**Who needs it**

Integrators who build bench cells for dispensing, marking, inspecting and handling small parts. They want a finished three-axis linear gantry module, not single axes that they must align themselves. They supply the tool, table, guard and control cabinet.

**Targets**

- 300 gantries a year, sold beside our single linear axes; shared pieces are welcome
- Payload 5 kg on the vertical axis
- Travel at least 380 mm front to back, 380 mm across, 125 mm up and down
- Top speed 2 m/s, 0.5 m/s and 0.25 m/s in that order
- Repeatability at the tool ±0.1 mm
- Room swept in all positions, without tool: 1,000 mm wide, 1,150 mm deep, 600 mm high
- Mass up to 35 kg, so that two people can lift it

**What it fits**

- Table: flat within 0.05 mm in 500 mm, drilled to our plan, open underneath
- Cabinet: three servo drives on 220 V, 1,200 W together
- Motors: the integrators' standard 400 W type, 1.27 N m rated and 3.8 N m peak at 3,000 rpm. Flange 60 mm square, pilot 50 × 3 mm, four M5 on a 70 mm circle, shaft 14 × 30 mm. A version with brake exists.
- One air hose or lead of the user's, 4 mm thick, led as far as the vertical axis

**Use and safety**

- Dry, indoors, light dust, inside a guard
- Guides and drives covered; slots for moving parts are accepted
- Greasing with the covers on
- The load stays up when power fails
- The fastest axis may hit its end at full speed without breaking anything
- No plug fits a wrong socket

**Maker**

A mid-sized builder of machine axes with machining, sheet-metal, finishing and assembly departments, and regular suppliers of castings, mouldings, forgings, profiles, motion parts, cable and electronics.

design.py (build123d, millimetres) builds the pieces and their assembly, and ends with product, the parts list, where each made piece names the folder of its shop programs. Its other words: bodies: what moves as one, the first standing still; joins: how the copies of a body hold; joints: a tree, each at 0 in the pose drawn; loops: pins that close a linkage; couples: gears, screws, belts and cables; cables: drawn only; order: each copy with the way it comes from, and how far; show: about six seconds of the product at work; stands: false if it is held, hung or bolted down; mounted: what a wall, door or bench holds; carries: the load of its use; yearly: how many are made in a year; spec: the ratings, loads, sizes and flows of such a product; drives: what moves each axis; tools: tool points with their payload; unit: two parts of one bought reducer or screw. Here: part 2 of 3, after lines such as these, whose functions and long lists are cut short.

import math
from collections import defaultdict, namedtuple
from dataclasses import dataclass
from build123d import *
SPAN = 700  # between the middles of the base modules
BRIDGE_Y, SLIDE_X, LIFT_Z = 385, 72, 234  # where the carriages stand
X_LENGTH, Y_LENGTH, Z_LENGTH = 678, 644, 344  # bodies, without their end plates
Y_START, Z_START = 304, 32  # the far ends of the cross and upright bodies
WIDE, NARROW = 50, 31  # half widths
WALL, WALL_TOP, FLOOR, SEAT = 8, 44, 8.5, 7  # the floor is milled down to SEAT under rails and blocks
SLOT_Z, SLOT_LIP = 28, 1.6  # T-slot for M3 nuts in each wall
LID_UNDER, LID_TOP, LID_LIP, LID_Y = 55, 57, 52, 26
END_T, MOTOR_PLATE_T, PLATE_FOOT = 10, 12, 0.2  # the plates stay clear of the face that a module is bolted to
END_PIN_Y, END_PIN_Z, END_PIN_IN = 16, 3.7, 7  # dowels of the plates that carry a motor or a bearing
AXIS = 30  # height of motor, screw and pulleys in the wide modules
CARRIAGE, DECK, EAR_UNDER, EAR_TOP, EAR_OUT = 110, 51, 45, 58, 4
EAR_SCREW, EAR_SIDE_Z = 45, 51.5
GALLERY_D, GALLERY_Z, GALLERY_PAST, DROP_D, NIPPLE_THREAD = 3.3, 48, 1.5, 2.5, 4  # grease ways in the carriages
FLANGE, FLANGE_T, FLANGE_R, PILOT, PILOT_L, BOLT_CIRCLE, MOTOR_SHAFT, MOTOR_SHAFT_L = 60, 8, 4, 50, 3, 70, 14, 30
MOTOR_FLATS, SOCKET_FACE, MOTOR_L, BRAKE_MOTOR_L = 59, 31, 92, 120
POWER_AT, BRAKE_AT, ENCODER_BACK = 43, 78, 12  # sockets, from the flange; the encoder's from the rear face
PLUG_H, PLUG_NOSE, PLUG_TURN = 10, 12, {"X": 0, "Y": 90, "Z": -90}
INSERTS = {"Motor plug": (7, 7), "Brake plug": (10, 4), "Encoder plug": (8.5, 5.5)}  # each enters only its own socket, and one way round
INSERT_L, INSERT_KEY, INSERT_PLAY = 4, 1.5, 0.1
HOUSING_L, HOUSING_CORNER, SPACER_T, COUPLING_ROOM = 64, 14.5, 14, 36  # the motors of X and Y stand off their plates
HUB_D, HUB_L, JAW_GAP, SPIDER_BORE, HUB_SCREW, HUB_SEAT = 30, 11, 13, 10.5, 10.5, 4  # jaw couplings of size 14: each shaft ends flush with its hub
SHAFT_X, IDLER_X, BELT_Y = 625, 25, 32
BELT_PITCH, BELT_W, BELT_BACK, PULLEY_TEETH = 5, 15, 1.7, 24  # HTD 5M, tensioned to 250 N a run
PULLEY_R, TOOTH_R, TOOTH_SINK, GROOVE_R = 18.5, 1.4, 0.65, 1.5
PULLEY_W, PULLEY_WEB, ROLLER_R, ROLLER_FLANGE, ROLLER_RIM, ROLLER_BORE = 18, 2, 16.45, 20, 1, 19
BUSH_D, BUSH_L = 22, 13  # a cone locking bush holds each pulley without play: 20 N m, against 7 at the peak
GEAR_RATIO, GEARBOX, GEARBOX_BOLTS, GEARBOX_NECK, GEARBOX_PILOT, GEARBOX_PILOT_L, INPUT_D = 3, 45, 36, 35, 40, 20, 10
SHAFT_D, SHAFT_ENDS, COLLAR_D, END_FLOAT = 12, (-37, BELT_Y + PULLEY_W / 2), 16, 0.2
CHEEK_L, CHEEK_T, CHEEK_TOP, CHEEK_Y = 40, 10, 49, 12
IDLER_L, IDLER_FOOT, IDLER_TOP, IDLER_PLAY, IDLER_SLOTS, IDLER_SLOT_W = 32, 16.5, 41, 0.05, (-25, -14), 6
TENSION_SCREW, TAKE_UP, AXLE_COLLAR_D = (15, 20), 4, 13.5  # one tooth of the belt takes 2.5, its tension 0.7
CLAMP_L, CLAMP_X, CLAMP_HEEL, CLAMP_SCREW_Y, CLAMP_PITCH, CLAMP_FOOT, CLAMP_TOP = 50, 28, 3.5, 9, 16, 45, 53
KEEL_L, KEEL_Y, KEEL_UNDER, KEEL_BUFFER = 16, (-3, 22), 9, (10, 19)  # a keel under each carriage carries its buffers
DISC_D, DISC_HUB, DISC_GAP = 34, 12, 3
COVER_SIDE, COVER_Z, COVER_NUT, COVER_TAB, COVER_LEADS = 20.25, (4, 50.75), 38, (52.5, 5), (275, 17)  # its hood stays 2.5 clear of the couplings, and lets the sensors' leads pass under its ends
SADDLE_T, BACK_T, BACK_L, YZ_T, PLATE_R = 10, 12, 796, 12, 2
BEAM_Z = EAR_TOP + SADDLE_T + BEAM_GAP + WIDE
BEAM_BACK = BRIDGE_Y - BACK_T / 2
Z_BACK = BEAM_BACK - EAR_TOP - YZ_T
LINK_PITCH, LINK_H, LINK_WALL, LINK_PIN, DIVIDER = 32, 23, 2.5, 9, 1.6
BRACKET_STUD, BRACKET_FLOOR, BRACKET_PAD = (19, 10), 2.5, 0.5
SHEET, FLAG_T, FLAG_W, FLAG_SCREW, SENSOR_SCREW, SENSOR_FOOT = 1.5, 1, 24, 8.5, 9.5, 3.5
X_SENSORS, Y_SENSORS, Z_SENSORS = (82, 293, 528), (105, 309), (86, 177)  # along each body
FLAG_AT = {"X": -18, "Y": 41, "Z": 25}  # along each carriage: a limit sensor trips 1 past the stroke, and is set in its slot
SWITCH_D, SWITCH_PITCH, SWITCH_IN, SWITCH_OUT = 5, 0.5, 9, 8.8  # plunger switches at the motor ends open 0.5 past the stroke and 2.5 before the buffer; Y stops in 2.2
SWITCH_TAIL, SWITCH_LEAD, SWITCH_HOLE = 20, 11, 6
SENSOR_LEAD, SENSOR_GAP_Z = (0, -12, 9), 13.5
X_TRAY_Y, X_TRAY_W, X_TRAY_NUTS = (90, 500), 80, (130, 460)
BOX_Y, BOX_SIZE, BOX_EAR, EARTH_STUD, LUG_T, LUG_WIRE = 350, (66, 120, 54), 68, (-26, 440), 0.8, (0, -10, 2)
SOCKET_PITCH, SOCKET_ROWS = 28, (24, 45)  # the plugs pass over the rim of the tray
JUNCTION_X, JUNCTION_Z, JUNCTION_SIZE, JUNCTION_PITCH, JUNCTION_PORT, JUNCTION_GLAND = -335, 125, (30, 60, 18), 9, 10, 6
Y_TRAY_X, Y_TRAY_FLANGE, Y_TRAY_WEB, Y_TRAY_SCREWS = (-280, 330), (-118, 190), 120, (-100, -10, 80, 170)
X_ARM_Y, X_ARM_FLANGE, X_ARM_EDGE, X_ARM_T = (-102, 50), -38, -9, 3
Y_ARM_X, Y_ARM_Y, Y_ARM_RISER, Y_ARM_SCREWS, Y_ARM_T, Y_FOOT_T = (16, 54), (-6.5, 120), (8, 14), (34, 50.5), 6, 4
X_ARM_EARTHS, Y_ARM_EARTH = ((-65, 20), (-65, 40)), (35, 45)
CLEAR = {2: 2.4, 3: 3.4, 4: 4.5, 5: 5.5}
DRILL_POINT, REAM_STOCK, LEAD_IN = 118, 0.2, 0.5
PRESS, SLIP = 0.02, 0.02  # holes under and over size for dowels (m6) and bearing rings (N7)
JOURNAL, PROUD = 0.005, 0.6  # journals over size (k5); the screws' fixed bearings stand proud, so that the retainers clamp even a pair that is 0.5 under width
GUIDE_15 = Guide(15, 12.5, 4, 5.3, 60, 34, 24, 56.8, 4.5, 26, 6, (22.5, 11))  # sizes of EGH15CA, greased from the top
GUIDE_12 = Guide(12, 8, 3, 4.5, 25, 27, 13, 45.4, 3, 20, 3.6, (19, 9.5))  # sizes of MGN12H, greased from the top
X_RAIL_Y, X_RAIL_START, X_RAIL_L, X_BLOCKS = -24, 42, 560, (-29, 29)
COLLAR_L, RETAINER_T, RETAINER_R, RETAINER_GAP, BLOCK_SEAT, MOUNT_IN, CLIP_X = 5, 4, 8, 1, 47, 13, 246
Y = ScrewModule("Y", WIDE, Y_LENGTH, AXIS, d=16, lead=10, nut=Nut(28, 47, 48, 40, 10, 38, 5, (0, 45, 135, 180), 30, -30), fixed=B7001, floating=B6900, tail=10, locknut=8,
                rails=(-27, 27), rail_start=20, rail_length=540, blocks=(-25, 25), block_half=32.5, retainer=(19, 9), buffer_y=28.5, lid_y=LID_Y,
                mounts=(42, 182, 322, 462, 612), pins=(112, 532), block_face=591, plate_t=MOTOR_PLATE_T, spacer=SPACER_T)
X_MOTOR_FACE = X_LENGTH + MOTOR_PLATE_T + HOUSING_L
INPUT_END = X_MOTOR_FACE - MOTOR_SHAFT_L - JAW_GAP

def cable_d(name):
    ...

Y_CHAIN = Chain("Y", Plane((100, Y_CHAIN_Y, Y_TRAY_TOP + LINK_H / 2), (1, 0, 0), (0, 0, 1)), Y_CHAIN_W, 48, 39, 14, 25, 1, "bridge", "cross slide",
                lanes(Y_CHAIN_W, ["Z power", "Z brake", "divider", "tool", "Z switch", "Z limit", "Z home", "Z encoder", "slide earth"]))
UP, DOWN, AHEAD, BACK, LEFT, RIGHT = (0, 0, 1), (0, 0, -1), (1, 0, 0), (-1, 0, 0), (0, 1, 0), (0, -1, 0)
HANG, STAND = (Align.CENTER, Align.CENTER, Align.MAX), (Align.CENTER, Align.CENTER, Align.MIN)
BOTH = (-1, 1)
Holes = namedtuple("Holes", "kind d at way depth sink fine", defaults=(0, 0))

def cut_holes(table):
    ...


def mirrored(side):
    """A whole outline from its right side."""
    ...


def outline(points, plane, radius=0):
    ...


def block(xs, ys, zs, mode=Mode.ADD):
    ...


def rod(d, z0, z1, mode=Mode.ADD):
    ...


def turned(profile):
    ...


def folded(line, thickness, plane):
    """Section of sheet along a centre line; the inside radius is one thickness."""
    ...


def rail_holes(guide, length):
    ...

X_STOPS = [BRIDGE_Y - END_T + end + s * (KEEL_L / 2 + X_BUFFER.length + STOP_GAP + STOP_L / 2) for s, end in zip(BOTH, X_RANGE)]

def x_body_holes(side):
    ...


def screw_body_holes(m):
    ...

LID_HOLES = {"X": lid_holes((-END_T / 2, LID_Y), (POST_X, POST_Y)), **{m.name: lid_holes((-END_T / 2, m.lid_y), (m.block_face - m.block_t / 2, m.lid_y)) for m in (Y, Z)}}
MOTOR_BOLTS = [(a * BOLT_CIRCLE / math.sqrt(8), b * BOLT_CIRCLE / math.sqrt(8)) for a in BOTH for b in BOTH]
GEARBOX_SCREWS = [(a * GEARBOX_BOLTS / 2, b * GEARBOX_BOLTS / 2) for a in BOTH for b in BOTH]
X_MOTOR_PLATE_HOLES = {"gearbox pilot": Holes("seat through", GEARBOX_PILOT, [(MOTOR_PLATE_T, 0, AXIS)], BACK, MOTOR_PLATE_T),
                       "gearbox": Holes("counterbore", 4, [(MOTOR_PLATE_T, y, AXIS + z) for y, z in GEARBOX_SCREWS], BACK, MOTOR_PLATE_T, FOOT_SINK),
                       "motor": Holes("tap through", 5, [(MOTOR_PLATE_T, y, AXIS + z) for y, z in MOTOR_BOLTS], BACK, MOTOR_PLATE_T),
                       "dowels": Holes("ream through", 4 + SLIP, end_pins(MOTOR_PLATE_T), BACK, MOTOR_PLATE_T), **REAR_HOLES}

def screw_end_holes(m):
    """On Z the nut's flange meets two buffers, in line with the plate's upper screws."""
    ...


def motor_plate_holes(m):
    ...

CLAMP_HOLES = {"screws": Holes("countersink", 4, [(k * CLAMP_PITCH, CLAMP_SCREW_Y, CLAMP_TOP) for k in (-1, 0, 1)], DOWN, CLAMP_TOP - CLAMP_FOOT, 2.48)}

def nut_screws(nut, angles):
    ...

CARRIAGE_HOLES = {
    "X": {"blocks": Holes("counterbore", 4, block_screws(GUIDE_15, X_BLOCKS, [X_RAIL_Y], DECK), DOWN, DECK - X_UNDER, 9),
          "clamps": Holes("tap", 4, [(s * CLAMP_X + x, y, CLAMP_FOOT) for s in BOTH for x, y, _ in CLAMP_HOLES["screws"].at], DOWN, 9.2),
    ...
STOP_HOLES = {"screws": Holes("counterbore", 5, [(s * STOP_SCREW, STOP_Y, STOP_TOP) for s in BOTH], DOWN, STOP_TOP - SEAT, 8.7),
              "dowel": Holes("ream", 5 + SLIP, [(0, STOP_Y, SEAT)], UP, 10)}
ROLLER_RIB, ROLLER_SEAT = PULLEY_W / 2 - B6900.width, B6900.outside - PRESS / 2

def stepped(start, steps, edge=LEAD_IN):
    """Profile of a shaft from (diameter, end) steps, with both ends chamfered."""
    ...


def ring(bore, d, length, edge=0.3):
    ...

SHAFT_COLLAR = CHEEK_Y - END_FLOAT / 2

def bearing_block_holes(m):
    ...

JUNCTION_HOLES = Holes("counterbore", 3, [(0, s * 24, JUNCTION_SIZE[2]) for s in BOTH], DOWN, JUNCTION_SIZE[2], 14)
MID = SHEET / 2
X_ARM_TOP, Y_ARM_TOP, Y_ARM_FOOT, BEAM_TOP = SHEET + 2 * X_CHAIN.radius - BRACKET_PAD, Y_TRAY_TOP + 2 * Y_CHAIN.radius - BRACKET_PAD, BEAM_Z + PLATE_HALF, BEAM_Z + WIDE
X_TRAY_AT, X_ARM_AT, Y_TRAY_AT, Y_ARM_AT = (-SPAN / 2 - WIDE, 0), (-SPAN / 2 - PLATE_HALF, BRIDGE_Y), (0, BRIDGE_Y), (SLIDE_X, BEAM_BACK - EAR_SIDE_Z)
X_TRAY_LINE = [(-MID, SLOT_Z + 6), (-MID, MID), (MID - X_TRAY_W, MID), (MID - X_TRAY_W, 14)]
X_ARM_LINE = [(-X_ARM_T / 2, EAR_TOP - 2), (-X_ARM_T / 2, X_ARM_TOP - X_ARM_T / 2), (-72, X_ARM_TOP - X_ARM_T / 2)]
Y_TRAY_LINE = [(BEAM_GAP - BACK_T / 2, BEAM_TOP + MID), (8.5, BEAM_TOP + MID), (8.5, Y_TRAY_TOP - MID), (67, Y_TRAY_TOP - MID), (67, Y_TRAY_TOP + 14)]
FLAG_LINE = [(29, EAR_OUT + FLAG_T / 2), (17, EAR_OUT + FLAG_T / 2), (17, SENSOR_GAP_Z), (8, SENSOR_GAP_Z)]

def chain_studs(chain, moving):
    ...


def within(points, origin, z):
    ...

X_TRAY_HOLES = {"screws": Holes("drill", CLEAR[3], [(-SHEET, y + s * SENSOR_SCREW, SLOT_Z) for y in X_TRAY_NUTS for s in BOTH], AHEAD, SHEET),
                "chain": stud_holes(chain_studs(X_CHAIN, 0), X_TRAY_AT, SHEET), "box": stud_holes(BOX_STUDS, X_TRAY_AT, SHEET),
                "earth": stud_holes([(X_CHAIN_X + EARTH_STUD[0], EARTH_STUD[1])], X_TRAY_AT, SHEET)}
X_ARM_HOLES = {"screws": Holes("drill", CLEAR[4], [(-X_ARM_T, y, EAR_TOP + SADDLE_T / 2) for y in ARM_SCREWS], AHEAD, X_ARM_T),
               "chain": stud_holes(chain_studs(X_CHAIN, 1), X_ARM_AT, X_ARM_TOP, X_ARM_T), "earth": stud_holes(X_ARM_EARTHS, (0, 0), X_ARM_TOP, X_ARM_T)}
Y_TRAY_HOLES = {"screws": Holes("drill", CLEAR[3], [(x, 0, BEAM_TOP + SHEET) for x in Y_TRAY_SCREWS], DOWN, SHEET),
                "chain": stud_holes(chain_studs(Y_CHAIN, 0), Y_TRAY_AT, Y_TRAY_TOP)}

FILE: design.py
Y_ARM_HOLES = {"screws": Holes("drill", CLEAR[3], [(x, 0, Y_ARM_FOOT + Y_FOOT_T) for x in Y_ARM_SCREWS], DOWN, Y_FOOT_T),
               "grease nipple": Holes("drill", 7.5, [(CARRIAGE / 2 - Y.nut.oil, EAR_SIDE_Z - GALLERY_Z, Y_ARM_FOOT + Y_FOOT_T)], DOWN, Y_FOOT_T),
               "chain": Holes("tap through", 4, within(chain_studs(Y_CHAIN, 1), Y_ARM_AT, Y_ARM_TOP), DOWN, Y_ARM_T),
               "earth": Holes("tap through", 4, [(*Y_ARM_EARTH, Y_ARM_TOP)], DOWN, Y_ARM_T)}
FLAG_HOLES = {"screws": Holes("drill", CLEAR[3], [(s * FLAG_SCREW, EAR_SIDE_Z - SLOT_Z, EAR_OUT + FLAG_T) for s in BOTH], DOWN, FLAG_T)}
COVER_WALL = SPAN / 2 - WIDE  # the tabs lie on the modules' inner walls; folded 0 to 0.5 short, they are drawn there by their screws
COVER_ENDS = (COVER_WALL - 4, COVER_WALL + WALL - 1)  # the sides end before the walls, and the roof runs on over them to the lids
COVER_LINE = [(-COVER_SIDE, COVER_Z[0]), (-COVER_SIDE, COVER_Z[1]), (COVER_SIDE, COVER_Z[1]), (COVER_SIDE, COVER_Z[0])]
COVER_HOLES = {name: Holes("drill", CLEAR[3], [(s * (COVER_WALL - SHEET), a * COVER_NUT + b * SENSOR_SCREW, SLOT_Z) for a in BOTH for b in BOTH], (s, 0, 0), SHEET)
               for s, name in zip(BOTH, ("left screws", "right screws"))}


def make_x_tray():
    with BuildPart() as tray:
        extrude(folded(X_TRAY_LINE, SHEET, Plane.XZ.offset(-X_TRAY_Y[0])), X_TRAY_Y[1] - X_TRAY_Y[0], dir=LEFT)
        cut_holes(X_TRAY_HOLES)
    return tray.part


def make_x_chain_arm():
    with BuildPart() as arm:
        extrude(folded(X_ARM_LINE, X_ARM_T, Plane.XZ.offset(-X_ARM_Y[0])), X_ARM_Y[1] - X_ARM_Y[0], dir=LEFT)
        block((X_ARM_EDGE, 0), (X_ARM_Y[0], X_ARM_FLANGE), (0, BEAM_Z), Mode.SUBTRACT)
        cut_holes(X_ARM_HOLES)
    return arm.part


def make_y_tray():
    with BuildPart() as tray:
        extrude(folded(Y_TRAY_LINE, SHEET, Plane.YZ.offset(Y_TRAY_X[0])), Y_TRAY_X[1] - Y_TRAY_X[0], dir=AHEAD)
        for ends in zip(Y_TRAY_X, Y_TRAY_FLANGE):
            block(ends, (-BACK_T, BACK_T), (Y_TRAY_WEB, Y_ARM_TOP), Mode.SUBTRACT)
        cut_holes(Y_TRAY_HOLES)
    return tray.part


def make_y_chain_arm():
    with BuildPart() as arm:
        block(Y_ARM_X, Y_ARM_Y, (Y_ARM_FOOT, Y_ARM_TOP))
        block(Y_ARM_X, (Y_ARM_Y[0], Y_ARM_RISER[0]), (Y_ARM_FOOT + Y_FOOT_T, Y_ARM_TOP), Mode.SUBTRACT)
        block(Y_ARM_X, (Y_ARM_RISER[1], Y_ARM_Y[1]), (Y_ARM_FOOT, Y_ARM_TOP - Y_ARM_T), Mode.SUBTRACT)
        cut_holes(Y_ARM_HOLES)
    return arm.part


def make_shaft_cover():
    edge, end = COVER_ENDS
    with BuildPart() as cover:
        extrude(folded(COVER_LINE, SHEET, Plane.YZ.offset(-end)), 2 * end, dir=AHEAD)
        for s in BOTH:
            block((s * edge, s * end), (-WIDE, WIDE), (0, WALL_TOP + 1), Mode.SUBTRACT)
            block((s * COVER_LEADS[0], s * edge), (-WIDE, WIDE), (0, COVER_LEADS[1]), Mode.SUBTRACT)
        for a in BOTH:
            for b in BOTH:
                tab = [(a * edge, b * COVER_SIDE), (a * (COVER_WALL - MID), b * COVER_SIDE), (a * (COVER_WALL - MID), b * COVER_TAB[0])]
                extrude(folded(tab, SHEET, Plane.XY.offset(SLOT_Z - COVER_TAB[1])), 2 * COVER_TAB[1], dir=UP)
        cut_holes(COVER_HOLES)
    return cover.part


def make_flag():
    with BuildPart() as flag:
        extrude(folded(FLAG_LINE, FLAG_T, Plane.YZ), FLAG_W / 2, both=True)
        cut_holes(FLAG_HOLES)
    return flag.part


# ================================================================ bought: guides, screws, bearings, couplings
def rail(guide, length):
    with BuildPart() as bar:
        block((0, length), (-guide.w / 2, guide.w / 2), (0, guide.h))
        with BuildSketch(Plane.YZ):  # raceways
            with Locations([(s * guide.w / 2, 0.7 * guide.h) for s in BOTH]):
                RegularPolygon(0.18 * guide.h, 4)
        extrude(amount=length, mode=Mode.SUBTRACT)
        cut_holes({"screws": Holes("counterbore", guide.screw, [(x, 0, guide.h) for x in rail_holes(guide, length)], DOWN, guide.h, guide.sink)})
    return bar.part


def block_threads(guide):
    return Holes("tap through", guide.screw, [(a * guide.holes / 2, b * guide.holes / 2, guide.block_h) for a in BOTH for b in BOTH], DOWN, guide.thread)


def ball_block(guide):
    half, end = guide.block_w / 2, guide.block_l / 2
    with BuildPart() as runner:
        block((-0.7 * end, 0.7 * end), (-half, half), (guide.under, guide.block_h))
        block((-end, end), (0.5 - half, half - 0.5), (guide.under, guide.block_h - 0.5))  # end caps and wipers
        with BuildSketch(Plane.YZ):
            Rectangle(guide.w + 0.06, 2 * guide.h + 0.06)
            with Locations([(s * (guide.w / 2 + 0.05), 0.7 * guide.h) for s in BOTH]):
                RegularPolygon(0.18 * guide.h, 4, mode=Mode.SUBTRACT)
        extrude(amount=end, both=True, mode=Mode.SUBTRACT)
        with GridLocations(2 * guide.port[0], 2 * guide.port[1], 2, 2):
            rod(4.5, guide.block_h - 0.5, guide.block_h)
            rod(2, guide.block_h - 2, guide.block_h, Mode.SUBTRACT)
        cut_holes({"carriage": block_threads(guide)})
    return runner.part


def ball_screw(m):  # without its ball track
    steps = [(m.floating.bore + JOURNAL, 0), (m.floating.bore + 3, 1.5), (m.d, m.block_face + PROUD - 2 * m.fixed.width), (m.fixed.bore, m.thread_end), (m.tail, m.coupling + HUB_L)]
    return turned(stepped(-m.floating.width, steps))


def ball_nut(m):
    n = m.nut
    with BuildPart() as nut:
        with BuildSketch():
            Circle(n.flange / 2)
            Rectangle(n.flange + 2, n.flats, mode=Mode.INTERSECT)
            with Locations(nut_screws(n, {a % 360 for used in n.used for a in (used, -used)})):
                Circle(CLEAR[n.screw] / 2, mode=Mode.SUBTRACT)
        extrude(amount=-n.flange_t)
        rod(n.d - 0.03, 0, n.length)
        rod(m.d + 0.1, -n.flange_t, n.length, Mode.SUBTRACT)
        with Locations(Pos(Z=n.oil) * Rot(Z=-n.oil_angle) * Rot(X=-90)):  # oil hole
            rod(3, 0, n.d / 2, Mode.SUBTRACT)
    return nut.part


def race(bearing):  # rings only, without balls and seals
    return bearing.bore + 0.32 * (bearing.outside - bearing.bore)


def inner_ring(bearing):
    return turned(ring(bearing.bore, race(bearing), bearing.width, 0.1))


def outer_ring(bearing):
    return turned(ring(race(bearing) + 0.6, bearing.outside, bearing.width))


def locknut(m):
    with BuildPart() as nut:
        with BuildSketch():
            Circle(m.fixed.bore / 2 + 5)
            Rectangle(m.fixed.bore + 7, m.fixed.bore + 7, mode=Mode.INTERSECT)
            Circle(m.fixed.bore / 2, mode=Mode.SUBTRACT)
        extrude(amount=m.locknut)
    return nut.part


def hub_screws(d, zs):
    """The clamp screws of a hub: their seats, and their threads beyond the slit."""
    return {"seat": Holes("counterbore", 4, [(HUB_SCREW, d / 2, z) for z in zs], RIGHT, d / 2, d / 2 - HUB_SEAT),
            "thread": Holes("tap through", 4, [(HUB_SCREW, -0.5, z) for z in zs], RIGHT, d / 2 - 2.5)}


JAW_SCREWS, DISC_SCREWS = hub_screws(HUB_D, [HUB_L / 2]), hub_screws(DISC_D, [DISC_HUB / 2, 1.5 * DISC_HUB + DISC_GAP])


def sector(inner, outer, angle):
    return [(r * math.cos(math.radians(a)), r * math.sin(math.radians(a))) for r, way in ((inner, -1), (outer, 1)) for a in (-way * angle / 2, 0, way * angle / 2)]


def jaw_hub(bore):
    with BuildPart() as hub:
        revolve(outline(ring(bore, HUB_D, HUB_L), Plane.XZ), Axis.Z)
        with BuildSketch(Plane.XY.offset(HUB_L)):
            with PolarLocations(0, 3, 30):
                Polygon(*sector(9, HUB_D / 2 - 0.4, 30), align=None)
        extrude(amount=JAW_GAP - 1)
        block((0, HUB_D), (-0.5, 0.5), (0, HUB_L), Mode.SUBTRACT)
        cut_holes(JAW_SCREWS)
    return hub.part


def make_spider():
    with BuildPart() as spider:
        with BuildSketch():
            Circle(8.7)
            with PolarLocations(0, 6):
                Polygon(*sector(8, HUB_D / 2 - 0.4, 30), align=None)
            Circle(SPIDER_BORE / 2, mode=Mode.SUBTRACT)
        extrude(amount=JAW_GAP)
    return spider.part


def make_link_coupling():
    """Two clamp hubs, bolted in turn to a flexible disc pack: one at each end lets the link shaft follow offset and tilt between the modules."""
    middle = DISC_HUB + DISC_GAP / 2
    with BuildPart() as coupling:
        for z in (0, DISC_HUB + DISC_GAP):
            revolve(outline([(r, z + h) for r, h in ring(SHAFT_D, DISC_D, DISC_HUB)], Plane.XZ), Axis.Z)
        block((0, DISC_D), (-0.5, 0.5), (0, 2 * middle), Mode.SUBTRACT)
        rod(DISC_D - 1, middle - 0.3, middle + 0.3)
        rod(SHAFT_D + 2.5, middle - 0.3, middle + 0.3, Mode.SUBTRACT)
        for s in BOTH:
            with PolarLocations(12.5, 2, s * 45):
                rod(5, middle, middle + s * DISC_GAP / 2)
        cut_holes(DISC_SCREWS)
    return coupling.part


# ================================================================ bought: belt, pulleys and gearbox
GEARBOX_FACE = X_LENGTH - SHAFT_X
GEARBOX_THREADS = Holes("tap through", 4, [(x, y, GEARBOX_FACE) for x, y in GEARBOX_SCREWS], DOWN, FLANGE_T)


def belt_teeth():
    """Centres of the teeth: along both runs, and round both wheels."""
    r, runs = PULLEY_R - TOOTH_SINK, range(IDLER_X, SHAFT_X + 1, BELT_PITCH)
    turns = [2 * math.pi * k / PULLEY_TEETH for k in range(1, PULLEY_TEETH // 2)]
    return [(x, s * r) for x in runs for s in BOTH] + [(x + s * r * math.sin(a), r * math.cos(a)) for x, s in ((IDLER_X, -1), (SHAFT_X, 1)) for a in turns]


def make_belt():
    with BuildPart() as belt:
        with BuildSketch(Plane.XZ):
            with Locations(((IDLER_X + SHAFT_X) / 2, 0)):
                SlotCenterToCenter(SHAFT_X - IDLER_X, 2 * (PULLEY_R + BELT_BACK))
                SlotCenterToCenter(SHAFT_X - IDLER_X, 2 * PULLEY_R, mode=Mode.SUBTRACT)
            with Locations(belt_teeth()):
                Circle(TOOTH_R)
        extrude(amount=BELT_W / 2, both=True)
    return belt.part


def make_pulley():
    with BuildPart() as pulley:
        with BuildSketch():
            Circle(PULLEY_R)
            with PolarLocations(PULLEY_R, PULLEY_TEETH):
                SlotCenterToCenter(2 * TOOTH_SINK, 2 * GROOVE_R, mode=Mode.SUBTRACT)
        extrude(amount=PULLEY_W)
        for z in (0, PULLEY_W - ROLLER_RIM):
            rod(2 * ROLLER_FLANGE, z, z + ROLLER_RIM)
        rod(SHAFT_D + 0.1, 0, PULLEY_WEB, Mode.SUBTRACT)
        cut_holes({"bush": Holes("seat", BUSH_D, [(0, 0, PULLEY_W)], DOWN, PULLEY_W - PULLEY_WEB)})
    return pulley.part


def make_locking_bush():
    with BuildPart() as bush:
        revolve(outline(ring(SHAFT_D, BUSH_D, BUSH_L), Plane.XZ), Axis.Z)
        block((0, BUSH_D), (-0.5, 0.5), (0, BUSH_L), Mode.SUBTRACT)
        with BuildSketch(Plane.XY.offset(BUSH_L)):
            with PolarLocations((SHAFT_D + BUSH_D) / 4, 4, 45):
                Circle(2.15)
                RegularPolygon(1, 6, major_radius=False, mode=Mode.SUBTRACT)
        extrude(amount=2.5)
    return bush.part


def make_gearbox():
    """Sealed bevel gearbox, greased for life. It hangs on its flange; the input runs along z, the through shaft along x."""
    with BuildPart() as case:
        Box(GEARBOX, GEARBOX, GEARBOX)
        with Locations((0, 0, GEARBOX_FACE)):
            Box(GEARBOX, GEARBOX, FLANGE_T, align=HANG)
        chamfer(case.edges().filter_by(Axis.Z), 2)
        rod(GEARBOX_NECK, 0, GEARBOX_FACE)
        rod(GEARBOX_PILOT - SLIP, GEARBOX_FACE, GEARBOX_FACE + GEARBOX_PILOT_L)
        chamfer(case.faces().sort_by(Axis.Z)[-1].edges(), 2 * LEAD_IN)
        rod(INPUT_D + 0.1, 0, GEARBOX_FACE + GEARBOX_PILOT_L, Mode.SUBTRACT)
        with Locations(Plane.YZ):
            rod(SHAFT_D + 0.1, -GEARBOX / 2, GEARBOX / 2, Mode.SUBTRACT)
        cut_holes({"flange": GEARBOX_THREADS})
    return case.part


def make_gearbox_input():
    return turned(stepped(SHAFT_D / 2 + 0.5, [(INPUT_D, INPUT_END - SHAFT_X)]))


def make_gearbox_output():
    return turned(stepped(SHAFT_ENDS[0], [(SHAFT_D, SHAFT_ENDS[1])]))


# ================================================================ bought: motors, plugs, sensors
PLUG_SCREWS = [(s * 6, s * 6) for s in BOTH]


def sockets(length):
    """The place of each plug on a motor."""
    places = {"Motor plug": POWER_AT, **({"Brake plug": BRAKE_AT} if length == BRAKE_MOTOR_L else {}), "Encoder plug": length - ENCODER_BACK}
    return {kind: Plane((SOCKET_FACE, 0, z), DOWN, AHEAD).location for kind, z in places.items()}


def insert_outline(kind, play=0):
    """One corner is cut off as the key."""
    a, b = [size / 2 + play for size in INSERTS[kind]]
    return [(-a, -b), (a, -b), (a, b - INSERT_KEY), (a - INSERT_KEY, b), (-a, b)]


def socket_threads(length):
    return Holes("tap through", 2, [tuple((place * Rot(Z=a) * Pos(x, y)).position) for place in sockets(length).values() for a in (0, 90) for x, y in PLUG_SCREWS], BACK, 5)


def motor(length, plug_turn):
    seams = sorted({20, MOTOR_L - 35, MOTOR_L - 25, length - 25})  # between front shield, stator, rear shield, brake and encoder cap
    shells = zip([FLANGE_T] + [z + 0.8 for z in seams], seams + [length - 1.5])
    with BuildPart() as case:
        with BuildSketch():
            RectangleRounded(FLANGE, FLANGE, FLANGE_R)
            with Locations(MOTOR_BOLTS):
                Circle(CLEAR[5] / 2, mode=Mode.SUBTRACT)
        extrude(amount=FLANGE_T)
        for z0, z1, flats in [(FLANGE_T, length - 4, MOTOR_FLATS - 1.2)] + [(*ends, MOTOR_FLATS) for ends in shells]:
            with BuildSketch(Plane.XY.offset(z0)) as section:
                Rectangle(flats, flats)
                chamfer(section.vertices(), 10)
            extrude(amount=z1 - z0)
        chamfer(case.faces().sort_by(Axis.Z)[-1].edges(), 1.5)
        rod(50, length - 1.5, length)  # round crown over the encoder
        with Locations(MOTOR_BOLTS):  # flutes for the flange screws and their key
            rod(10, FLANGE_T, length, Mode.SUBTRACT)
        rod(PILOT - SLIP, -PILOT_L, 0)
        rod(MOTOR_SHAFT + 0.1, -PILOT_L, 20, Mode.SUBTRACT)
        for kind, socket in sockets(length).items():
            with Locations(socket):
                Box(18, 18, 3, align=HANG)
            extrude(outline(insert_outline(kind, INSERT_PLAY), Plane(socket * Rot(Z=plug_turn))), INSERT_L + 0.5, dir=BACK, mode=Mode.SUBTRACT)
        cut_holes({"plugs": socket_threads(length)})
    return case.part


def motor_shaft():
    return turned(stepped(-MOTOR_SHAFT_L, [(MOTOR_SHAFT, 19.9)]))


def servo_plug(kind):
    with BuildPart() as plug:
        with BuildSketch():
            RectangleRounded(17, 17, 2)
        extrude(amount=PLUG_H)
        chamfer(plug.faces().sort_by(Axis.Z)[-1].edges(), 0.5)
        with BuildSketch(Plane.YZ):
            with Locations((0, PLUG_H / 2)):
                Circle(4.3)
        extrude(amount=PLUG_NOSE)
        extrude(outline(insert_outline(kind), Plane.XY), INSERT_L, dir=DOWN)
        with Locations([(x, y, 0) for x, y in PLUG_SCREWS]):
            rod(CLEAR[2], 0, PLUG_H, Mode.SUBTRACT)
            rod(6, PLUG_H - 2, PLUG_H, Mode.SUBTRACT)
    return plug.part


SENSOR_HOLES = Holes("drill", CLEAR[3], [(s * SENSOR_SCREW, 0, SENSOR_FOOT) for s in BOTH], DOWN, SENSOR_FOOT)
SLOT_NUT_THREADS = Holes("tap through", 3, [(s * SENSOR_SCREW, 0, -SLOT_LIP) for s in BOTH], DOWN, 3)


def make_sensor():
    with BuildPart() as sensor:
        with BuildSketch():
            RectangleRounded(26, 8, 3)
        extrude(amount=SENSOR_FOOT)
        block((-6, 6), (SENSOR_LEAD[1], 15), (0, 19))
        block((-6, 6), (6, 15), (SENSOR_GAP_Z - 2.5, SENSOR_GAP_Z + 2.5), Mode.SUBTRACT)
        cut_holes({"screws": SENSOR_HOLES})
    return sensor.part


def make_limit_switch():
    with BuildPart() as switch:
        revolve(outline(stepped(-SWITCH_TAIL, [(4, -SWITCH_IN), (SWITCH_D, 3), (2, SWITCH_OUT)]), Plane.XZ), Axis.Z)
        with BuildSketch():  # its locknut
            RegularPolygon(3.5, 6, major_radius=False)
        extrude(amount=2)
    return switch.part


def make_slot_nut():
    with BuildPart() as nut:
        block((-13, 13), (-3, 3), (-SLOT_LIP - 3, -SLOT_LIP))
        cut_holes({"screws": SLOT_NUT_THREADS})
    return nut.part


def make_connector_box():
    """Keyed sockets. Below: three M17 of 4 poles for the motors, and an M8 of 3 for the brake. Above: three M12 of 8 for the encoders, and one of 12 for the sensors."""
    w, d, h = BOX_SIZE
    rows = ([(17, 4)] * 3 + [(8, 3)], [(12, 8)] * 3 + [(12, 12)])
    with BuildPart() as box:
        with BuildSketch():
            RectangleRounded(w, d - 8, 2)
        extrude(amount=h)
        Box(w - 6, d, 23, align=STAND)  # split entry frames, which grip each cable
        with BuildSketch():
            SlotCenterToCenter(2 * BOX_EAR, 10, rotation=90)
            with Locations([(0, s * BOX_EAR) for s in BOTH]):
                Circle(CLEAR[4] / 2, mode=Mode.SUBTRACT)
        extrude(amount=BRACKET_FLOOR)
        with BuildSketch(Plane.YZ.offset(-w / 2)):
            for z, row in zip(SOCKET_ROWS, rows):
                for k, (shell, poles) in enumerate(row):
                    with Locations(((k - 1.5) * SOCKET_PITCH, z)):
                        Circle(shell / 2)
                        Circle(shell / 2 - 1.2, mode=Mode.SUBTRACT)
                        with PolarLocations(shell / 2 - 1.2, 1, 90 - 60 * (k % 3)):  # the keys of X, Y and Z stand apart
                            Rectangle(1.2, 1.2)
                        with PolarLocations(shell / 4, poles, -90):
                            Rectangle(shell / 16, shell / 16)
        extrude(amount=-12)
    return box.part


def junction_ports():
    return [(JUNCTION_SIZE[0] / 2 + JUNCTION_GLAND, (k - 2.5) * JUNCTION_PITCH, JUNCTION_PORT) for k in range(6)]


def make_sensor_box():
    """Gathers the six sensor leads of Y and Z into one cable for the X chain"""
    w, d, h = JUNCTION_SIZE
    with BuildPart() as box:
        with BuildSketch():
            RectangleRounded(w, d, 2)
        extrude(amount=h)
        rod(12, h, h + JUNCTION_GLAND)
        with Locations([Plane(at, z_dir=BACK) for at in junction_ports()]):
            rod(7, 0, JUNCTION_GLAND)
        cut_holes({"screws": JUNCTION_HOLES})
    return box.part


def make_earth_lug():
    with BuildPart() as lug:
        with BuildSketch():
            Circle(4)
            with Locations((0, -5)):
                Rectangle(4, 8)
            Circle(2.15, mode=Mode.SUBTRACT)
        extrude(amount=LUG_T)
        block((-2, 2), (-10, -5.5), (0, 4))
    return lug.part


def buffer(size):
    return turned(stepped(-size.stud_length, [(size.stud, 0), (size.d, size.length)]))


def make_grease_nipple():
    with BuildPart() as nipple:
        with BuildSketch():
            RegularPolygon(2.5, 6, major_radius=False)
        extrude(amount=3)
        rod(4, -NIPPLE_THREAD, 0)
        rod(1.5, -NIPPLE_THREAD, 3, Mode.SUBTRACT)
        with Locations((0, 0, 3)):
            Cone(0.75, 2, 1.2, align=HANG, mode=Mode.SUBTRACT)
    return nipple.part


def make_grommet():
    return turned([(4, -5), (4.8, -5), (5.25, -4), (5.25, 0), (6.5, 0), (6.5, 1), (4, 1)])


def make_small_grommet():
    return turned([(1.6, -SEAT), (2.8, -SEAT), (3.2, 1 - SEAT), (3.2, 0), (4, 0), (4, 1), (1.6, 1)])


def make_lid_post():
    with BuildPart() as post:
        with BuildSketch():
            RegularPolygon(3.5, 6, major_radius=False)
        extrude(amount=LID_UNDER - FLOOR)
        rod(4, -6, 0)
        rod(4, LID_UNDER - FLOOR - 8, LID_UNDER - FLOOR, Mode.SUBTRACT)
    return post.part


# ================================================================ bought: cable chains
def chain_sides(chain, ends):
    """Side plates from x = 0 to one pitch. Each end is an "eye" outside, a "pin" inside, or plain; the shoulders butt when straight and when bent toward +z."""
    width, half, lean, disc = chain.width, LINK_H / 2, LINK_H / 2 * math.tan(math.radians(chain.bend / 2)), 9
    a, b, joints = 0.15, LINK_PITCH - 0.15, [(x, end) for x, end in zip((0, LINK_PITCH), ends) if end]
    with BuildPart() as sides:
        for depth, layer in ((0, "eye"), (LINK_WALL, "pin")):
            with BuildSketch(Plane.XZ.offset(depth - width / 2)):
                Polygon((a, -half), (b, -half), (b, 0), (b - lean * bool(ends[1]), half), (a + lean * bool(ends[0]), half), (a, 0), align=None)
                for x, end in joints:
                    with Locations((x, 0)):
                        Circle(disc) if end == layer else Circle(disc + 0.2, mode=Mode.SUBTRACT)
            extrude(amount=LINK_WALL)
        for x, end in joints:
            with Locations(Plane.XZ.offset(-width / 2).location * Pos(x, 0)):
                if end == "eye":
                    rod(LINK_PIN + 0.15, 0, LINK_WALL, Mode.SUBTRACT)
                    rod(2 * disc + 0.4, LINK_WALL - 0.1, LINK_WALL, Mode.SUBTRACT)
                else:
                    rod(LINK_PIN, 0.1, LINK_WALL)
        mirror(about=Plane.XZ)
    return sides.part


def chain_link(chain, ends):
    inside, half, mid = chain.width / 2 - 2 * LINK_WALL, LINK_H / 2, LINK_PITCH / 2
    with BuildPart() as link:
        add(chain_sides(chain, (ends, ends)))
        block((mid - 11, mid + 11), (-inside, inside), (-half, 2 - half))  # lid
        block((mid - 8, mid + 8), (-inside, inside), (half - 2, half))
        block((mid - 4, mid + 4), [chain.lanes["divider"] + s * DIVIDER / 2 for s in BOTH], (-half, half))
        block((0.3, LINK_PITCH - 0.3), (-4, 4), (-half, 2 - half))  # tongue between the two windows
        for s in BOTH:
            block((0.3, LINK_PITCH - 0.3), (s * (inside - 7), s * inside), (-half, 2 - half))
    return link.part


def chain_end(chain, moving):
    """An end bracket with its foot, and the comb that grips each cable."""
    inside, half = chain.width / 2 - 2 * LINK_WALL, LINK_H / 2
    way, sole = (1, half + BRACKET_PAD) if moving else (-1, half)
    with BuildPart() as bracket:
        add(chain_sides(chain, ("eye", None) if moving else (None, "pin")).moved(Pos(0 if moving else -LINK_PITCH, 0, 0)))
        block((way * 11, way * 31), (-inside, inside), (way * sole, way * (sole - BRACKET_FLOOR)))
        block((way * 27, way * 31), (-inside, inside), (-half, half))
        slope = [(way * x, -way * z) for x, z in ((12, half), (LINK_PITCH, half), (LINK_PITCH, 4.5))]
        extrude(outline(slope, Plane.XZ), chain.width / 2, both=True, mode=Mode.SUBTRACT)
        cut_holes({"studs": Holes("drill", CLEAR[4], [(way * BRACKET_STUD[0], s * BRACKET_STUD[1], way * sole) for s in BOTH], (0, 0, -way), BRACKET_FLOOR),
                   **{name: Holes("drill", cable_d(name) + 0.2, [(way * 26, y, 0)], (way, 0, 0), 6) for name, y in chain.lanes.items() if name != "divider"}})
    return bracket.part


def chain_pins(chain, travel=0):
    """The pins of a chain and the slope of each link, with its carriage moved by travel."""
    def pins(straight):
        def at(s):
            turn = min(max((s - straight) / chain.radius, 0), math.pi)
            return min(s, straight) + chain.radius * math.sin(turn) - max(s - straight - math.pi * chain.radius, 0), chain.radius * (1 - math.cos(turn))

        s, found = 0, [at(0)]
        for _ in range(chain.links):
            for _ in range(9):
                s += LINK_PITCH - math.dist(at(s), found[-1])
            found.append(at(s))
        return found

    straight = chain.links * LINK_PITCH / 3
    for _ in range(12):
        straight += (chain.end + chain.way * travel - pins(straight)[-1][0]) / 2
    found = pins(straight)
    return found, [math.degrees(math.atan2(abs(b[1] - a[1]), b[0] - a[0])) for a, b in zip(found, found[1:])]


def chain_bends(chain, travel=0):
    slopes = chain_pins(chain, travel)[1]
    return [b - a for a, b in zip([0] + slopes, slopes)]


# ================================================================ standard fasteners
HEADS = {"Cap": {2: (3.8, 2, 1.5), 3: (5.5, 3, 2.5), 4: (7, 4, 3), 5: (8.5, 5, 4)}, "Button": {3: (5.7, 1.65, 2), 4: (7.6, 2.2, 2.5), 5: (9.5, 2.75, 3)},
         "Flat": {4: (8.96, 0, 2.5)}}  # across, high, key
STANDARDS = {"Cap": "ISO4762", "Button": "ISO7380", "Flat": "ISO10642"}


def screw(kind, d, length):
    across, high, key = HEADS[kind][d]
    r, tip = across / 2, 0.12 * d
    head = {"Cap": [(d / 2, 0), (r, 0), (r, 0.9 * high), (0.9 * r, high)], "Button": [(d / 2, 0), (r, 0), (r, 0.15 * high), (0.91 * r, 0.4 * high), (0.7 * r, 0.75 * high), (0.41 * r, high)],
            "Flat": [(d / 2, d / 2 - r), (r, 0)]}[kind]
    with BuildPart() as fastener:
        revolve(outline([(0, -length), (d / 2 - tip, -length), (d / 2, tip - length), *head, (0, high)], Plane.XZ), Axis.Z)
        with BuildSketch(Plane.XY.offset(high)):
            RegularPolygon(key / 2, 6, major_radius=False)
        extrude(amount=-0.55 * (high or 0.75 * d), mode=Mode.SUBTRACT)
    return fastener.part


def dowel(d, length):
    return turned(stepped(0, [(d, length)], d / 10))


def make_nut():
    with BuildPart() as nut:
        with BuildSketch():
            RegularPolygon(3.5, 6, major_radius=False)
        extrude(amount=3.2)
        revolve(outline(ring(4, 8.2, 3.2, 0.5), Plane.XZ), Axis.Z, mode=Mode.INTERSECT)
    return nut.part


CLIP_HOLES = Holes("drill", CLEAR[5], [(0, s * (NARROW - MOUNT_IN), -3) for s in BOTH], UP, 3)


def make_cable_clip():
    with BuildPart() as clip:
        extrude(outline(mirrored([(9, -7.2), (9, 0), (24, 0), (24, -3), (12, -3), (11, -10)]), Plane.YZ), 6, both=True)
        cut_holes({"screws": CLIP_HOLES})
    return clip.part


# ================================================================ putting it together
PLACES, BODIES, JOINS, GROUPS = defaultdict(list), defaultdict(list, frame=[]), [], []
X_FRAMES = {side: Pos(-side * SPAN / 2, END_T, 0) * Rot(Z=90) for side in (1, -1)}
Y_FRAME = Plane((Y_START, BEAM_BACK, BEAM_Z), BACK, RIGHT).location
Z_FRAME = Plane((SLIDE_X, Z_BACK, Z_START), UP, RIGHT).location


def spot(frame, at=(0, 0, 0)):
    return [round(v, 3) for v in (frame * Pos(*at)).position]


def heading(frame, way):
    return [round(v, 4) for v in (frame * Pos(*way)).position - frame.position]


def facing(at, way, x_dir=None):
    return Plane(origin=at, x_dir=x_dir, z_dir=way).location


def on_wall(half, side, x):
    return facing((x, side * half, SLOT_Z), (0, side, 0), (-side, 0, 0))


def on_axis(x, z):
    return facing((x, 0, z), AHEAD, LEFT)


class Group:
    """What is built aside, step by step. Places and ways are given in its frame."""

    def __init__(self, name, body, frame=Location()):
        self.name, self.body, self.frame, self.steps = name, body, frame, []

    def copy(self, piece, place, body=None):
        PLACES[piece].append(self.frame * place)
        BODIES[body or self.body].append(name := f"{piece}-{len(PLACES[piece])}")
        return name

    def step(self, copies, way, travel):
        self.steps.append({"put": copies, **({"from": heading(self.frame, way), "travel": travel} if self.steps else {})})
        return copies

    def put(self, piece, place=Location(), way=UP, travel=60, body=None):
        return self.step([self.copy(piece, place, body)], way, travel)[0]

    def put_all(self, piece, places, way=UP, travel=60, body=None):
        return self.step([self.copy(piece, place, body) for place in places], way, travel)

    def fasten(self, piece, holes, at=Location(), above=0, body=None, travel=40):
        """A fastener on the seat of each hole, or so far above its mouth."""
        out = -Vector(holes.way)
        lift = above - holes.sink * (holes.kind == "counterbore")
        return self.put_all(piece, [at * facing(Vector(p) + out * lift, out) for p in holes.at], heading(at, out), travel, body)

    def press(self, piece, holes, into, at=Location(), above=0, body=None):
        JOINS.extend([pin, into, "press"] for pin in self.fasten(piece, holes, at, above, body, 20))

    def studs(self, holes, into, at):
        JOINS.extend([stud, into, "press"] for stud in self.put_all("Stud" if holes.depth == SHEET else "Long stud", [at * facing(p, holes.way) for p in holes.at], -Vector(holes.way), 12))

    def nuts(self, holes, at, grip):
        self.put_all("Nut", [at * facing(p, holes.way) * Pos(Z=holes.depth + grip) for p in holes.at], holes.way, 25)

    def bearing(self, size, place, way, turning, travel=50):
        return self.step([self.copy(f"Inner ring {size}", place, turning), self.copy(f"Outer ring {size}", place)], way, travel)

    def take(self, group, way, travel):
        GROUPS.append({"group": group.name, "steps": group.steps})
        self.step([f"@{group.name}"], way, travel)


def fit_plugs(group, place, length, turn):
    for kind, socket in sockets(length).items():
        plug = place * socket * Rot(Z=turn)
        group.put(kind, plug, heading(plug, UP), 15)
        group.put_all("Cap screw M2x12", [plug * Pos(x, y, PLUG_H - 2) for x, y in PLUG_SCREWS], heading(plug, UP), 15)


def fit_nipples(slide, table, at=Location()):
    for name, holes in table.items():
        if name.endswith("nipples"):
            slide.fasten("Grease nipple", holes, at)


def fit_sensors(module, half, side, xs, flag_x, moving):
    for x in xs:
        module.put("Slot sensor", on_wall(half, side, x), (0, side, 0), 25)
        module.fasten("Cap screw M3x8", SENSOR_HOLES, on_wall(half, side, x))
    module.put("Flag", on_wall(half, side, flag_x), UP, 30, moving)
    module.fasten("Button screw M3x6", FLAG_HOLES["screws"], on_wall(half, side, flag_x), body=moving)


def servo(name, frame, fixed, turning, face, turn=0):
    """A motor with its half of the coupling, which plugs into the other half as the pilot enters."""
    drive, place = Group(f"{name} drive", fixed, frame), on_axis(*face) * Rot(Z=turn)
    _, shaft = drive.step([drive.copy(f"{name} motor", place), drive.copy(f"{name} motor shaft", place, turning)], AHEAD, 50)
    hub = on_axis(*face) * Pos(Z=HUB_L - MOTOR_SHAFT_L) * Rot(X=180)
    JOINS.append([drive.put("Motor hub", hub, BACK, 40, turning), shaft, "clamp"])
    drive.fasten("Cap screw M4x14", JAW_SCREWS["seat"], hub, body=turning)
    drive.put("Spider", on_axis(*face) * Pos(Z=-MOTOR_SHAFT_L - JAW_GAP), BACK, 30, turning)
    fit_plugs(drive, place, BRAKE_MOTOR_L if name == "Z" else MOTOR_L, PLUG_TURN[name])
    return drive


def shaft_axis(side):
    return facing((SHAFT_X, 0, AXIS), (0, side, 0), UP)


def fit_pulley(head, side, shaft):
    """The pulley is locked flush with the shaft's end."""
    place, out = shaft_axis(side) * Pos(Z=BELT_Y - PULLEY_W / 2), (0, side, 0)
    pulley = head.put("Pulley", place, out, 30, "link shaft")
    bush = head.put("Locking bush", place * Pos(Z=PULLEY_WEB), out, 30, "link shaft")
    JOINS.extend([[bush, shaft, "clamp"], [bush, pulley, "clamp"]])

def gear_head():
    head, axis, plate = Group("gear head", "frame", X_FRAMES[1]), on_axis(SHAFT_X, AXIS), Pos(X_LENGTH, 0, 0)
    _, inlet, shaft = head.step([head.copy("Gearbox", axis), head.copy("Gearbox input", axis, "X rotor"), head.copy("Gearbox output", shaft_axis(1), "link shaft")], UP, 60)
    fit_pulley(head, 1, shaft)
    head.put("X motor plate", plate, AHEAD)
    head.fasten("Cap screw M4x16", X_MOTOR_PLATE_HOLES["gearbox"], plate)
    hub = on_axis(INPUT_END - HUB_L, AXIS)
    JOINS.append([head.put("Gearbox hub", hub, AHEAD, 30, "X rotor"), inlet, "clamp"])
    head.fasten("Cap screw M4x14", JAW_SCREWS["seat"], hub, body="X rotor")
    return head, shaft


def pulley_head():
    head = Group("pulley head", "frame", X_FRAMES[-1])
    shaft = head.put("Pulley shaft", shaft_axis(-1), body="link shaft")
    for s in BOTH:
        inner, _ = head.bearing(6001, shaft_axis(s) * Pos(Z=SHAFT_COLLAR), (0, s, 0), "link shaft")
        JOINS.append([inner, shaft, "press"])
        head.put("Bearing cheek", facing((SHAFT_X, s * (CHEEK_Y + CHEEK_T), 0), UP, (0, -s, 0)), (0, s, 0), 40)
    fit_pulley(head, -1, shaft)
    return head, shaft


def idler_head(name, side, place):
    idler, out, back = Group(f"{name} idler", "frame", X_FRAMES[side]), (0, side, 0), (0, -side, 0)
    axis = facing((IDLER_X, side * BELT_Y, AXIS), back, BACK)
    roller = idler.put("Idler roller", axis, body=f"{name} idler")
    rings = [idler.bearing(6900, axis * Pos(Z=-PULLEY_W / 2), out, "frame")]
    axle = idler.put("Idler axle", axis, back)
    rings.append(idler.bearing(6900, axis * Pos(Z=ROLLER_RIB), back, "frame"))
    for inner, outer in rings:  # here the outer rings turn
        BODIES["frame"].remove(outer)
        BODIES[f"{name} idler"].append(outer)
        JOINS.extend([[inner, axle, "press"], [outer, roller, "press"]])
    JOINS.append([axle, idler.put("Idler block", place, back), "press"])
    return idler


def belt_carriage(name, side, place):
    slide, holes = Group(f"{name} carriage", "bridge", X_FRAMES[side] * place), CARRIAGE_HOLES["X"]
    carriage = slide.put("X carriage")
    for s in BOTH:
        slide.put("X buffer", facing((s * KEEL_L / 2, *KEEL_BUFFER), (s, 0, 0)), (s, 0, 0))
    fit_nipples(slide, holes)
    if side > 0:  # the left side locates the bridge; on the right its screws take up the span
        slide.press("Dowel 5x16", holes["load dowels"], carriage, above=-8)
    return slide


def belt_module(name, side):
    module, holes = Group(f"{name} module", "frame", X_FRAMES[side]), x_body_holes(side)
    carriage_x, hand = BRIDGE_Y - END_T, Rot(Z=90 - 90 * side)
    carriage = Pos(carriage_x, 0, 0) * hand
    body = module.put(f"X body {name}")
    module.press("Dowel 5x16", holes["stop dowels"], body, above=-16.5)
    module.put("X rail", Pos(X_RAIL_START, side * X_RAIL_Y, SEAT))
    module.fasten("Cap screw M4x14", holes["rail"], above=GUIDE_15.h - GUIDE_15.sink)
    module.put_all("X block", [Pos(carriage_x + x, side * X_RAIL_Y, SEAT) for x in X_BLOCKS], AHEAD, 400, "bridge")
    module.take(belt_carriage(name, side, carriage), UP, 60)
    module.fasten("Cap screw M4x16", CARRIAGE_HOLES["X"]["blocks"], carriage, body="bridge")
    for x in X_STOPS:
        module.put("Stop block", Pos(x, 0, 0) * hand)
        module.fasten("Cap screw M5x20", STOP_HOLES["screws"], Pos(x, 0, 0) * hand)
    module.put_all("Slot nut", [on_wall(WIDE, -side, SHAFT_X + s * COVER_NUT) for s in BOTH], AHEAD, 130)  # for the link shaft's cover
    if side > 0:
        module.put_all("Slot nut", [on_wall(WIDE, -1, x) for x in X_SENSORS] + [on_wall(WIDE, 1, y - END_T) for y in X_TRAY_NUTS], BACK, 600)
        for hole in ("leads in", "leads out"):
            module.press("Grommet", holes[hole], body)
        module.press("Dowel 4x12", holes["motor end dowels"], body, above=-END_PIN_IN)
        head, shaft = gear_head()
        module.take(head, AHEAD, 90)
    else:
        head, shaft = pulley_head()
        module.take(head, UP, 60)
        pins = module.put_all("Dowel 4x12", [Pos(x, y, SEAT - 6) for x, y, _ in holes["cheek dowels"].at], DOWN, 20)
        JOINS.extend([pin, f"Bearing cheek-{1 + k // 2}", "press"] for k, pin in enumerate(pins))
        module.fasten("Cap screw M4x10", holes["cheeks"])
        module.put("X rear plate", Pos(X_LENGTH, 0, 0), AHEAD)
    module.fasten("Button screw M4x20", holes["motor end plate"], above=MOTOR_PLATE_T)
    module.fasten("Lid post", holes["lid posts"], travel=60)
    if side > 0:
        module.put("Coupling housing", Pos(X_LENGTH + MOTOR_PLATE_T, 0, AXIS), AHEAD)
        module.take(servo("X", module.frame, "frame", "X rotor", (X_MOTOR_FACE, AXIS)), AHEAD, 60)
        module.fasten("Cap screw M5x80", X_MOTOR_PLATE_HOLES["motor"], Pos(X_LENGTH, 0, 0), HOUSING_L + FLANGE_T, travel=90)
    module.take(idler_head(name, side, Pos(IDLER_X, 0, 0) * hand), UP, 60)
    module.put("X front plate", Pos(-END_T, 0, 0) if side > 0 else hand, BACK)
    module.fasten("Button screw M4x20", holes["far end plate"], above=END_T)
    module.steps.append({"put": [module.copy("Belt", Pos(0, side * BELT_Y, AXIS))], "in_place": "threaded"})
    for s in BOTH:
        clamp = carriage * Pos(s * CLAMP_X, 0, 0)
        module.put("Belt clamp", clamp, body="bridge")
        module.fasten("Flat screw M4x16", CLAMP_HOLES["screws"], clamp, body="bridge")
    module.put("Button screw M5x30", facing((-END_T, side * TENSION_SCREW[0], TENSION_SCREW[1]), BACK), BACK, 40)
    module.fasten("Button screw M5x16", holes["idler block"], above=IDLER_FOOT - SEAT)
    hub = facing((SHAFT_X, side * (SHAFT_ENDS[0] + DISC_HUB), AXIS), (0, -side, 0), (side, 0, 0))
    coupling = module.put("Link coupling", hub, (0, -side, 0), 30, "link shaft")
    JOINS.extend([[coupling, shaft, "clamp"], [coupling, "Link shaft-1", "clamp"]])
    module.fasten("Cap screw M4x14", DISC_SCREWS["seat"]._replace(at=DISC_SCREWS["seat"].at[:1]), hub, body="link shaft")
    if side > 0:
        fit_sensors(module, WIDE, -1, X_SENSORS, carriage_x + FLAG_AT["X"], "bridge")
    module.put("X lid")
    module.fasten("Button screw M4x8", LID_HOLES["X"]["screws"])
    return module


def screw_module(m, frame, fixed, moving, carriage_x, sensors, sensor_side):
    n, turning, holes, wide = m.name, f"{m.name} screw", screw_body_holes(m), m is Y
    carriage, nut, start = Pos(carriage_x, 0, 0), on_axis(carriage_x - CARRIAGE / 2, m.axis), Pos(m.block_face - m.block_t, 0, 0)
    slide = Group(f"{n} carriage and screw", moving, frame)
    slider = slide.put(f"{n} carriage", carriage)
    _, spindle = slide.step([slide.copy(f"{n} ball nut", nut), slide.copy(f"{n} ball screw", on_axis(0, m.axis), turning)], BACK, m.length)
    slide.fasten("Cap screw M5x20" if wide else "Cap screw M4x16", CARRIAGE_HOLES[n]["nut"], carriage, m.nut.flange_t)
    fit_nipples(slide, CARRIAGE_HOLES[n], carriage)
    if wide:
        slide.press("Dowel 5x16", CARRIAGE_HOLES[n]["load dowels"], slider, carriage, -8)

    support = Group(f"{n} fixed bearing", fixed, frame)
    housing = support.put(f"{n} bearing block", start)
    for k in (2, 1):  # back to back
        support.bearing(7001 if wide else 708, on_axis(m.block_face + PROUD - k * m.fixed.width, m.axis), AHEAD, turning)
    support.put(f"{n} retainer", on_axis(m.block_face + PROUD, m.axis), AHEAD)
    support.fasten("Cap screw M3x10", bearing_block_holes(m)["retainer"], start, RETAINER_T + PROUD)
    support.fasten("Buffer", bearing_block_holes(m)["buffer"], start)
    support.fasten("Limit switch", bearing_block_holes(m)["switch"], start)

    module = Group(f"{n} module", fixed, frame)
    body = module.put(f"{n} body")
    module.press("Dowel 5x16", holes["mounting dowels"], body, above=-8)
    for pins in ("far end dowels", "motor end dowels"):
        module.press("Dowel 4x12", holes[pins], body, above=-END_PIN_IN)
    module.put_all(f"{n} rail", [Pos(m.rail_start, y, SEAT) for y in m.rails])
    module.fasten("Cap screw M3x10", holes["rail"], above=GUIDE_12.h - GUIDE_12.sink)
    module.put_all(f"{n} block", [Pos(carriage_x + x, y, SEAT) for y in m.rails for x in m.blocks], BACK, 320, moving)
    module.take(slide, UP, 70)
    module.fasten("Cap screw M3x30", CARRIAGE_HOLES[n]["blocks"], carriage, body=moving)
    module.take(support, AHEAD, 90)
    module.press("Dowel 4x12", bearing_block_holes(m)["dowels"], housing, start, -6)
    module.fasten("Cap screw M4x10", holes["bearing block"])
    JOINS.append([module.put("Small grommet", Pos(m.block_face + SWITCH_LEAD, -m.buffer_y, SEAT)), body, "press"])
    module.put(f"{n} collar", on_axis(m.block_face + PROUD, m.axis), AHEAD, 70, turning)
    module.put(f"{n} locknut", on_axis(m.block_face + PROUD + COLLAR_L, m.axis), AHEAD, 70, turning)
    hub = on_axis(m.coupling, m.axis)
    JOINS.append([module.put(f"{n} screw hub", hub, AHEAD, 60, turning), spindle, "clamp"])
    module.fasten("Cap screw M4x14", JAW_SCREWS["seat"], hub, body=turning)
    module.put_all("Slot nut", [on_wall(m.half, sensor_side, x) for x in sensors], BACK, 350)
    inner, _ = module.bearing(6900 if wide else 698, on_axis(-m.floating.width, m.axis), BACK, turning, 20)
    JOINS.append([inner, spindle, "press"])
    end = Group(f"{n} far end", fixed, frame)
    end.put(f"{n} end plate", Pos(-END_T, 0, 0))
    end.fasten("Long buffer" if wide else "Z buffer", screw_end_holes(m)["buffer"], Pos(-END_T, 0, 0))
    module.take(end, BACK, 40)
    module.fasten("Button screw M4x20", holes["far end plate"], above=END_T, travel=22)
    plate = Pos(m.length, 0, 0)
    module.put("Motor plate" if wide else "Z motor plate", plate, AHEAD)
    module.fasten("Button screw M4x20" if wide else "Button screw M3x16", motor_plate_holes(m)["body"], plate)
    if wide:
        module.put("Motor spacer", on_axis(m.length + m.plate_t, m.axis), AHEAD)
    module.take(servo(n, frame, fixed, turning, (m.motor_face, m.axis), -90 * wide), AHEAD, 60)  # the plugs of Y face the rear
    module.fasten("Cap screw M5x30" if wide else "Cap screw M5x16", motor_plate_holes(m)["motor"], plate, m.spacer + FLANGE_T)
    fit_sensors(module, m.half, sensor_side, sensors, carriage_x + FLAG_AT[n], moving)
    module.put(f"{n} lid")
    module.fasten("Button screw M4x8", LID_HOLES[n]["screws"])
    return module


def link_places(chain):
    pins, slopes = chain_pins(chain)
    return [chain.plane.location * Pos(x, 0, z) * Rot(Y=-a) for (x, z), a in zip(pins, slopes + [180])]


def link_bodies(chain):
    return [f"{chain.name} link {k + 1}" for k in range(chain.links)]


def sheet_group(piece, body, at, holes):
    group = Group(piece, body)
    sheet = group.put(piece, Pos(*at))
    for name in list(holes)[1:]:
        group.studs(holes[name], sheet, Pos(*at))
    return group


def fit_chain(robot, chain):
    *places, last = link_places(chain)
    copies = [robot.copy(f"{chain.name} chain anchor", chain.plane.location, chain.fixed),
              *[robot.copy(f"{chain.name} chain {('outer', 'inner')[k % 2]} link", places[k], body) for k, body in enumerate(link_bodies(chain))],
              robot.copy(f"{chain.name} chain end", last, chain.moving)]
    robot.steps.append({"put": copies, "path": [[0, 0, 20], list(chain.plane.y_dir * 90 * chain.way)]})
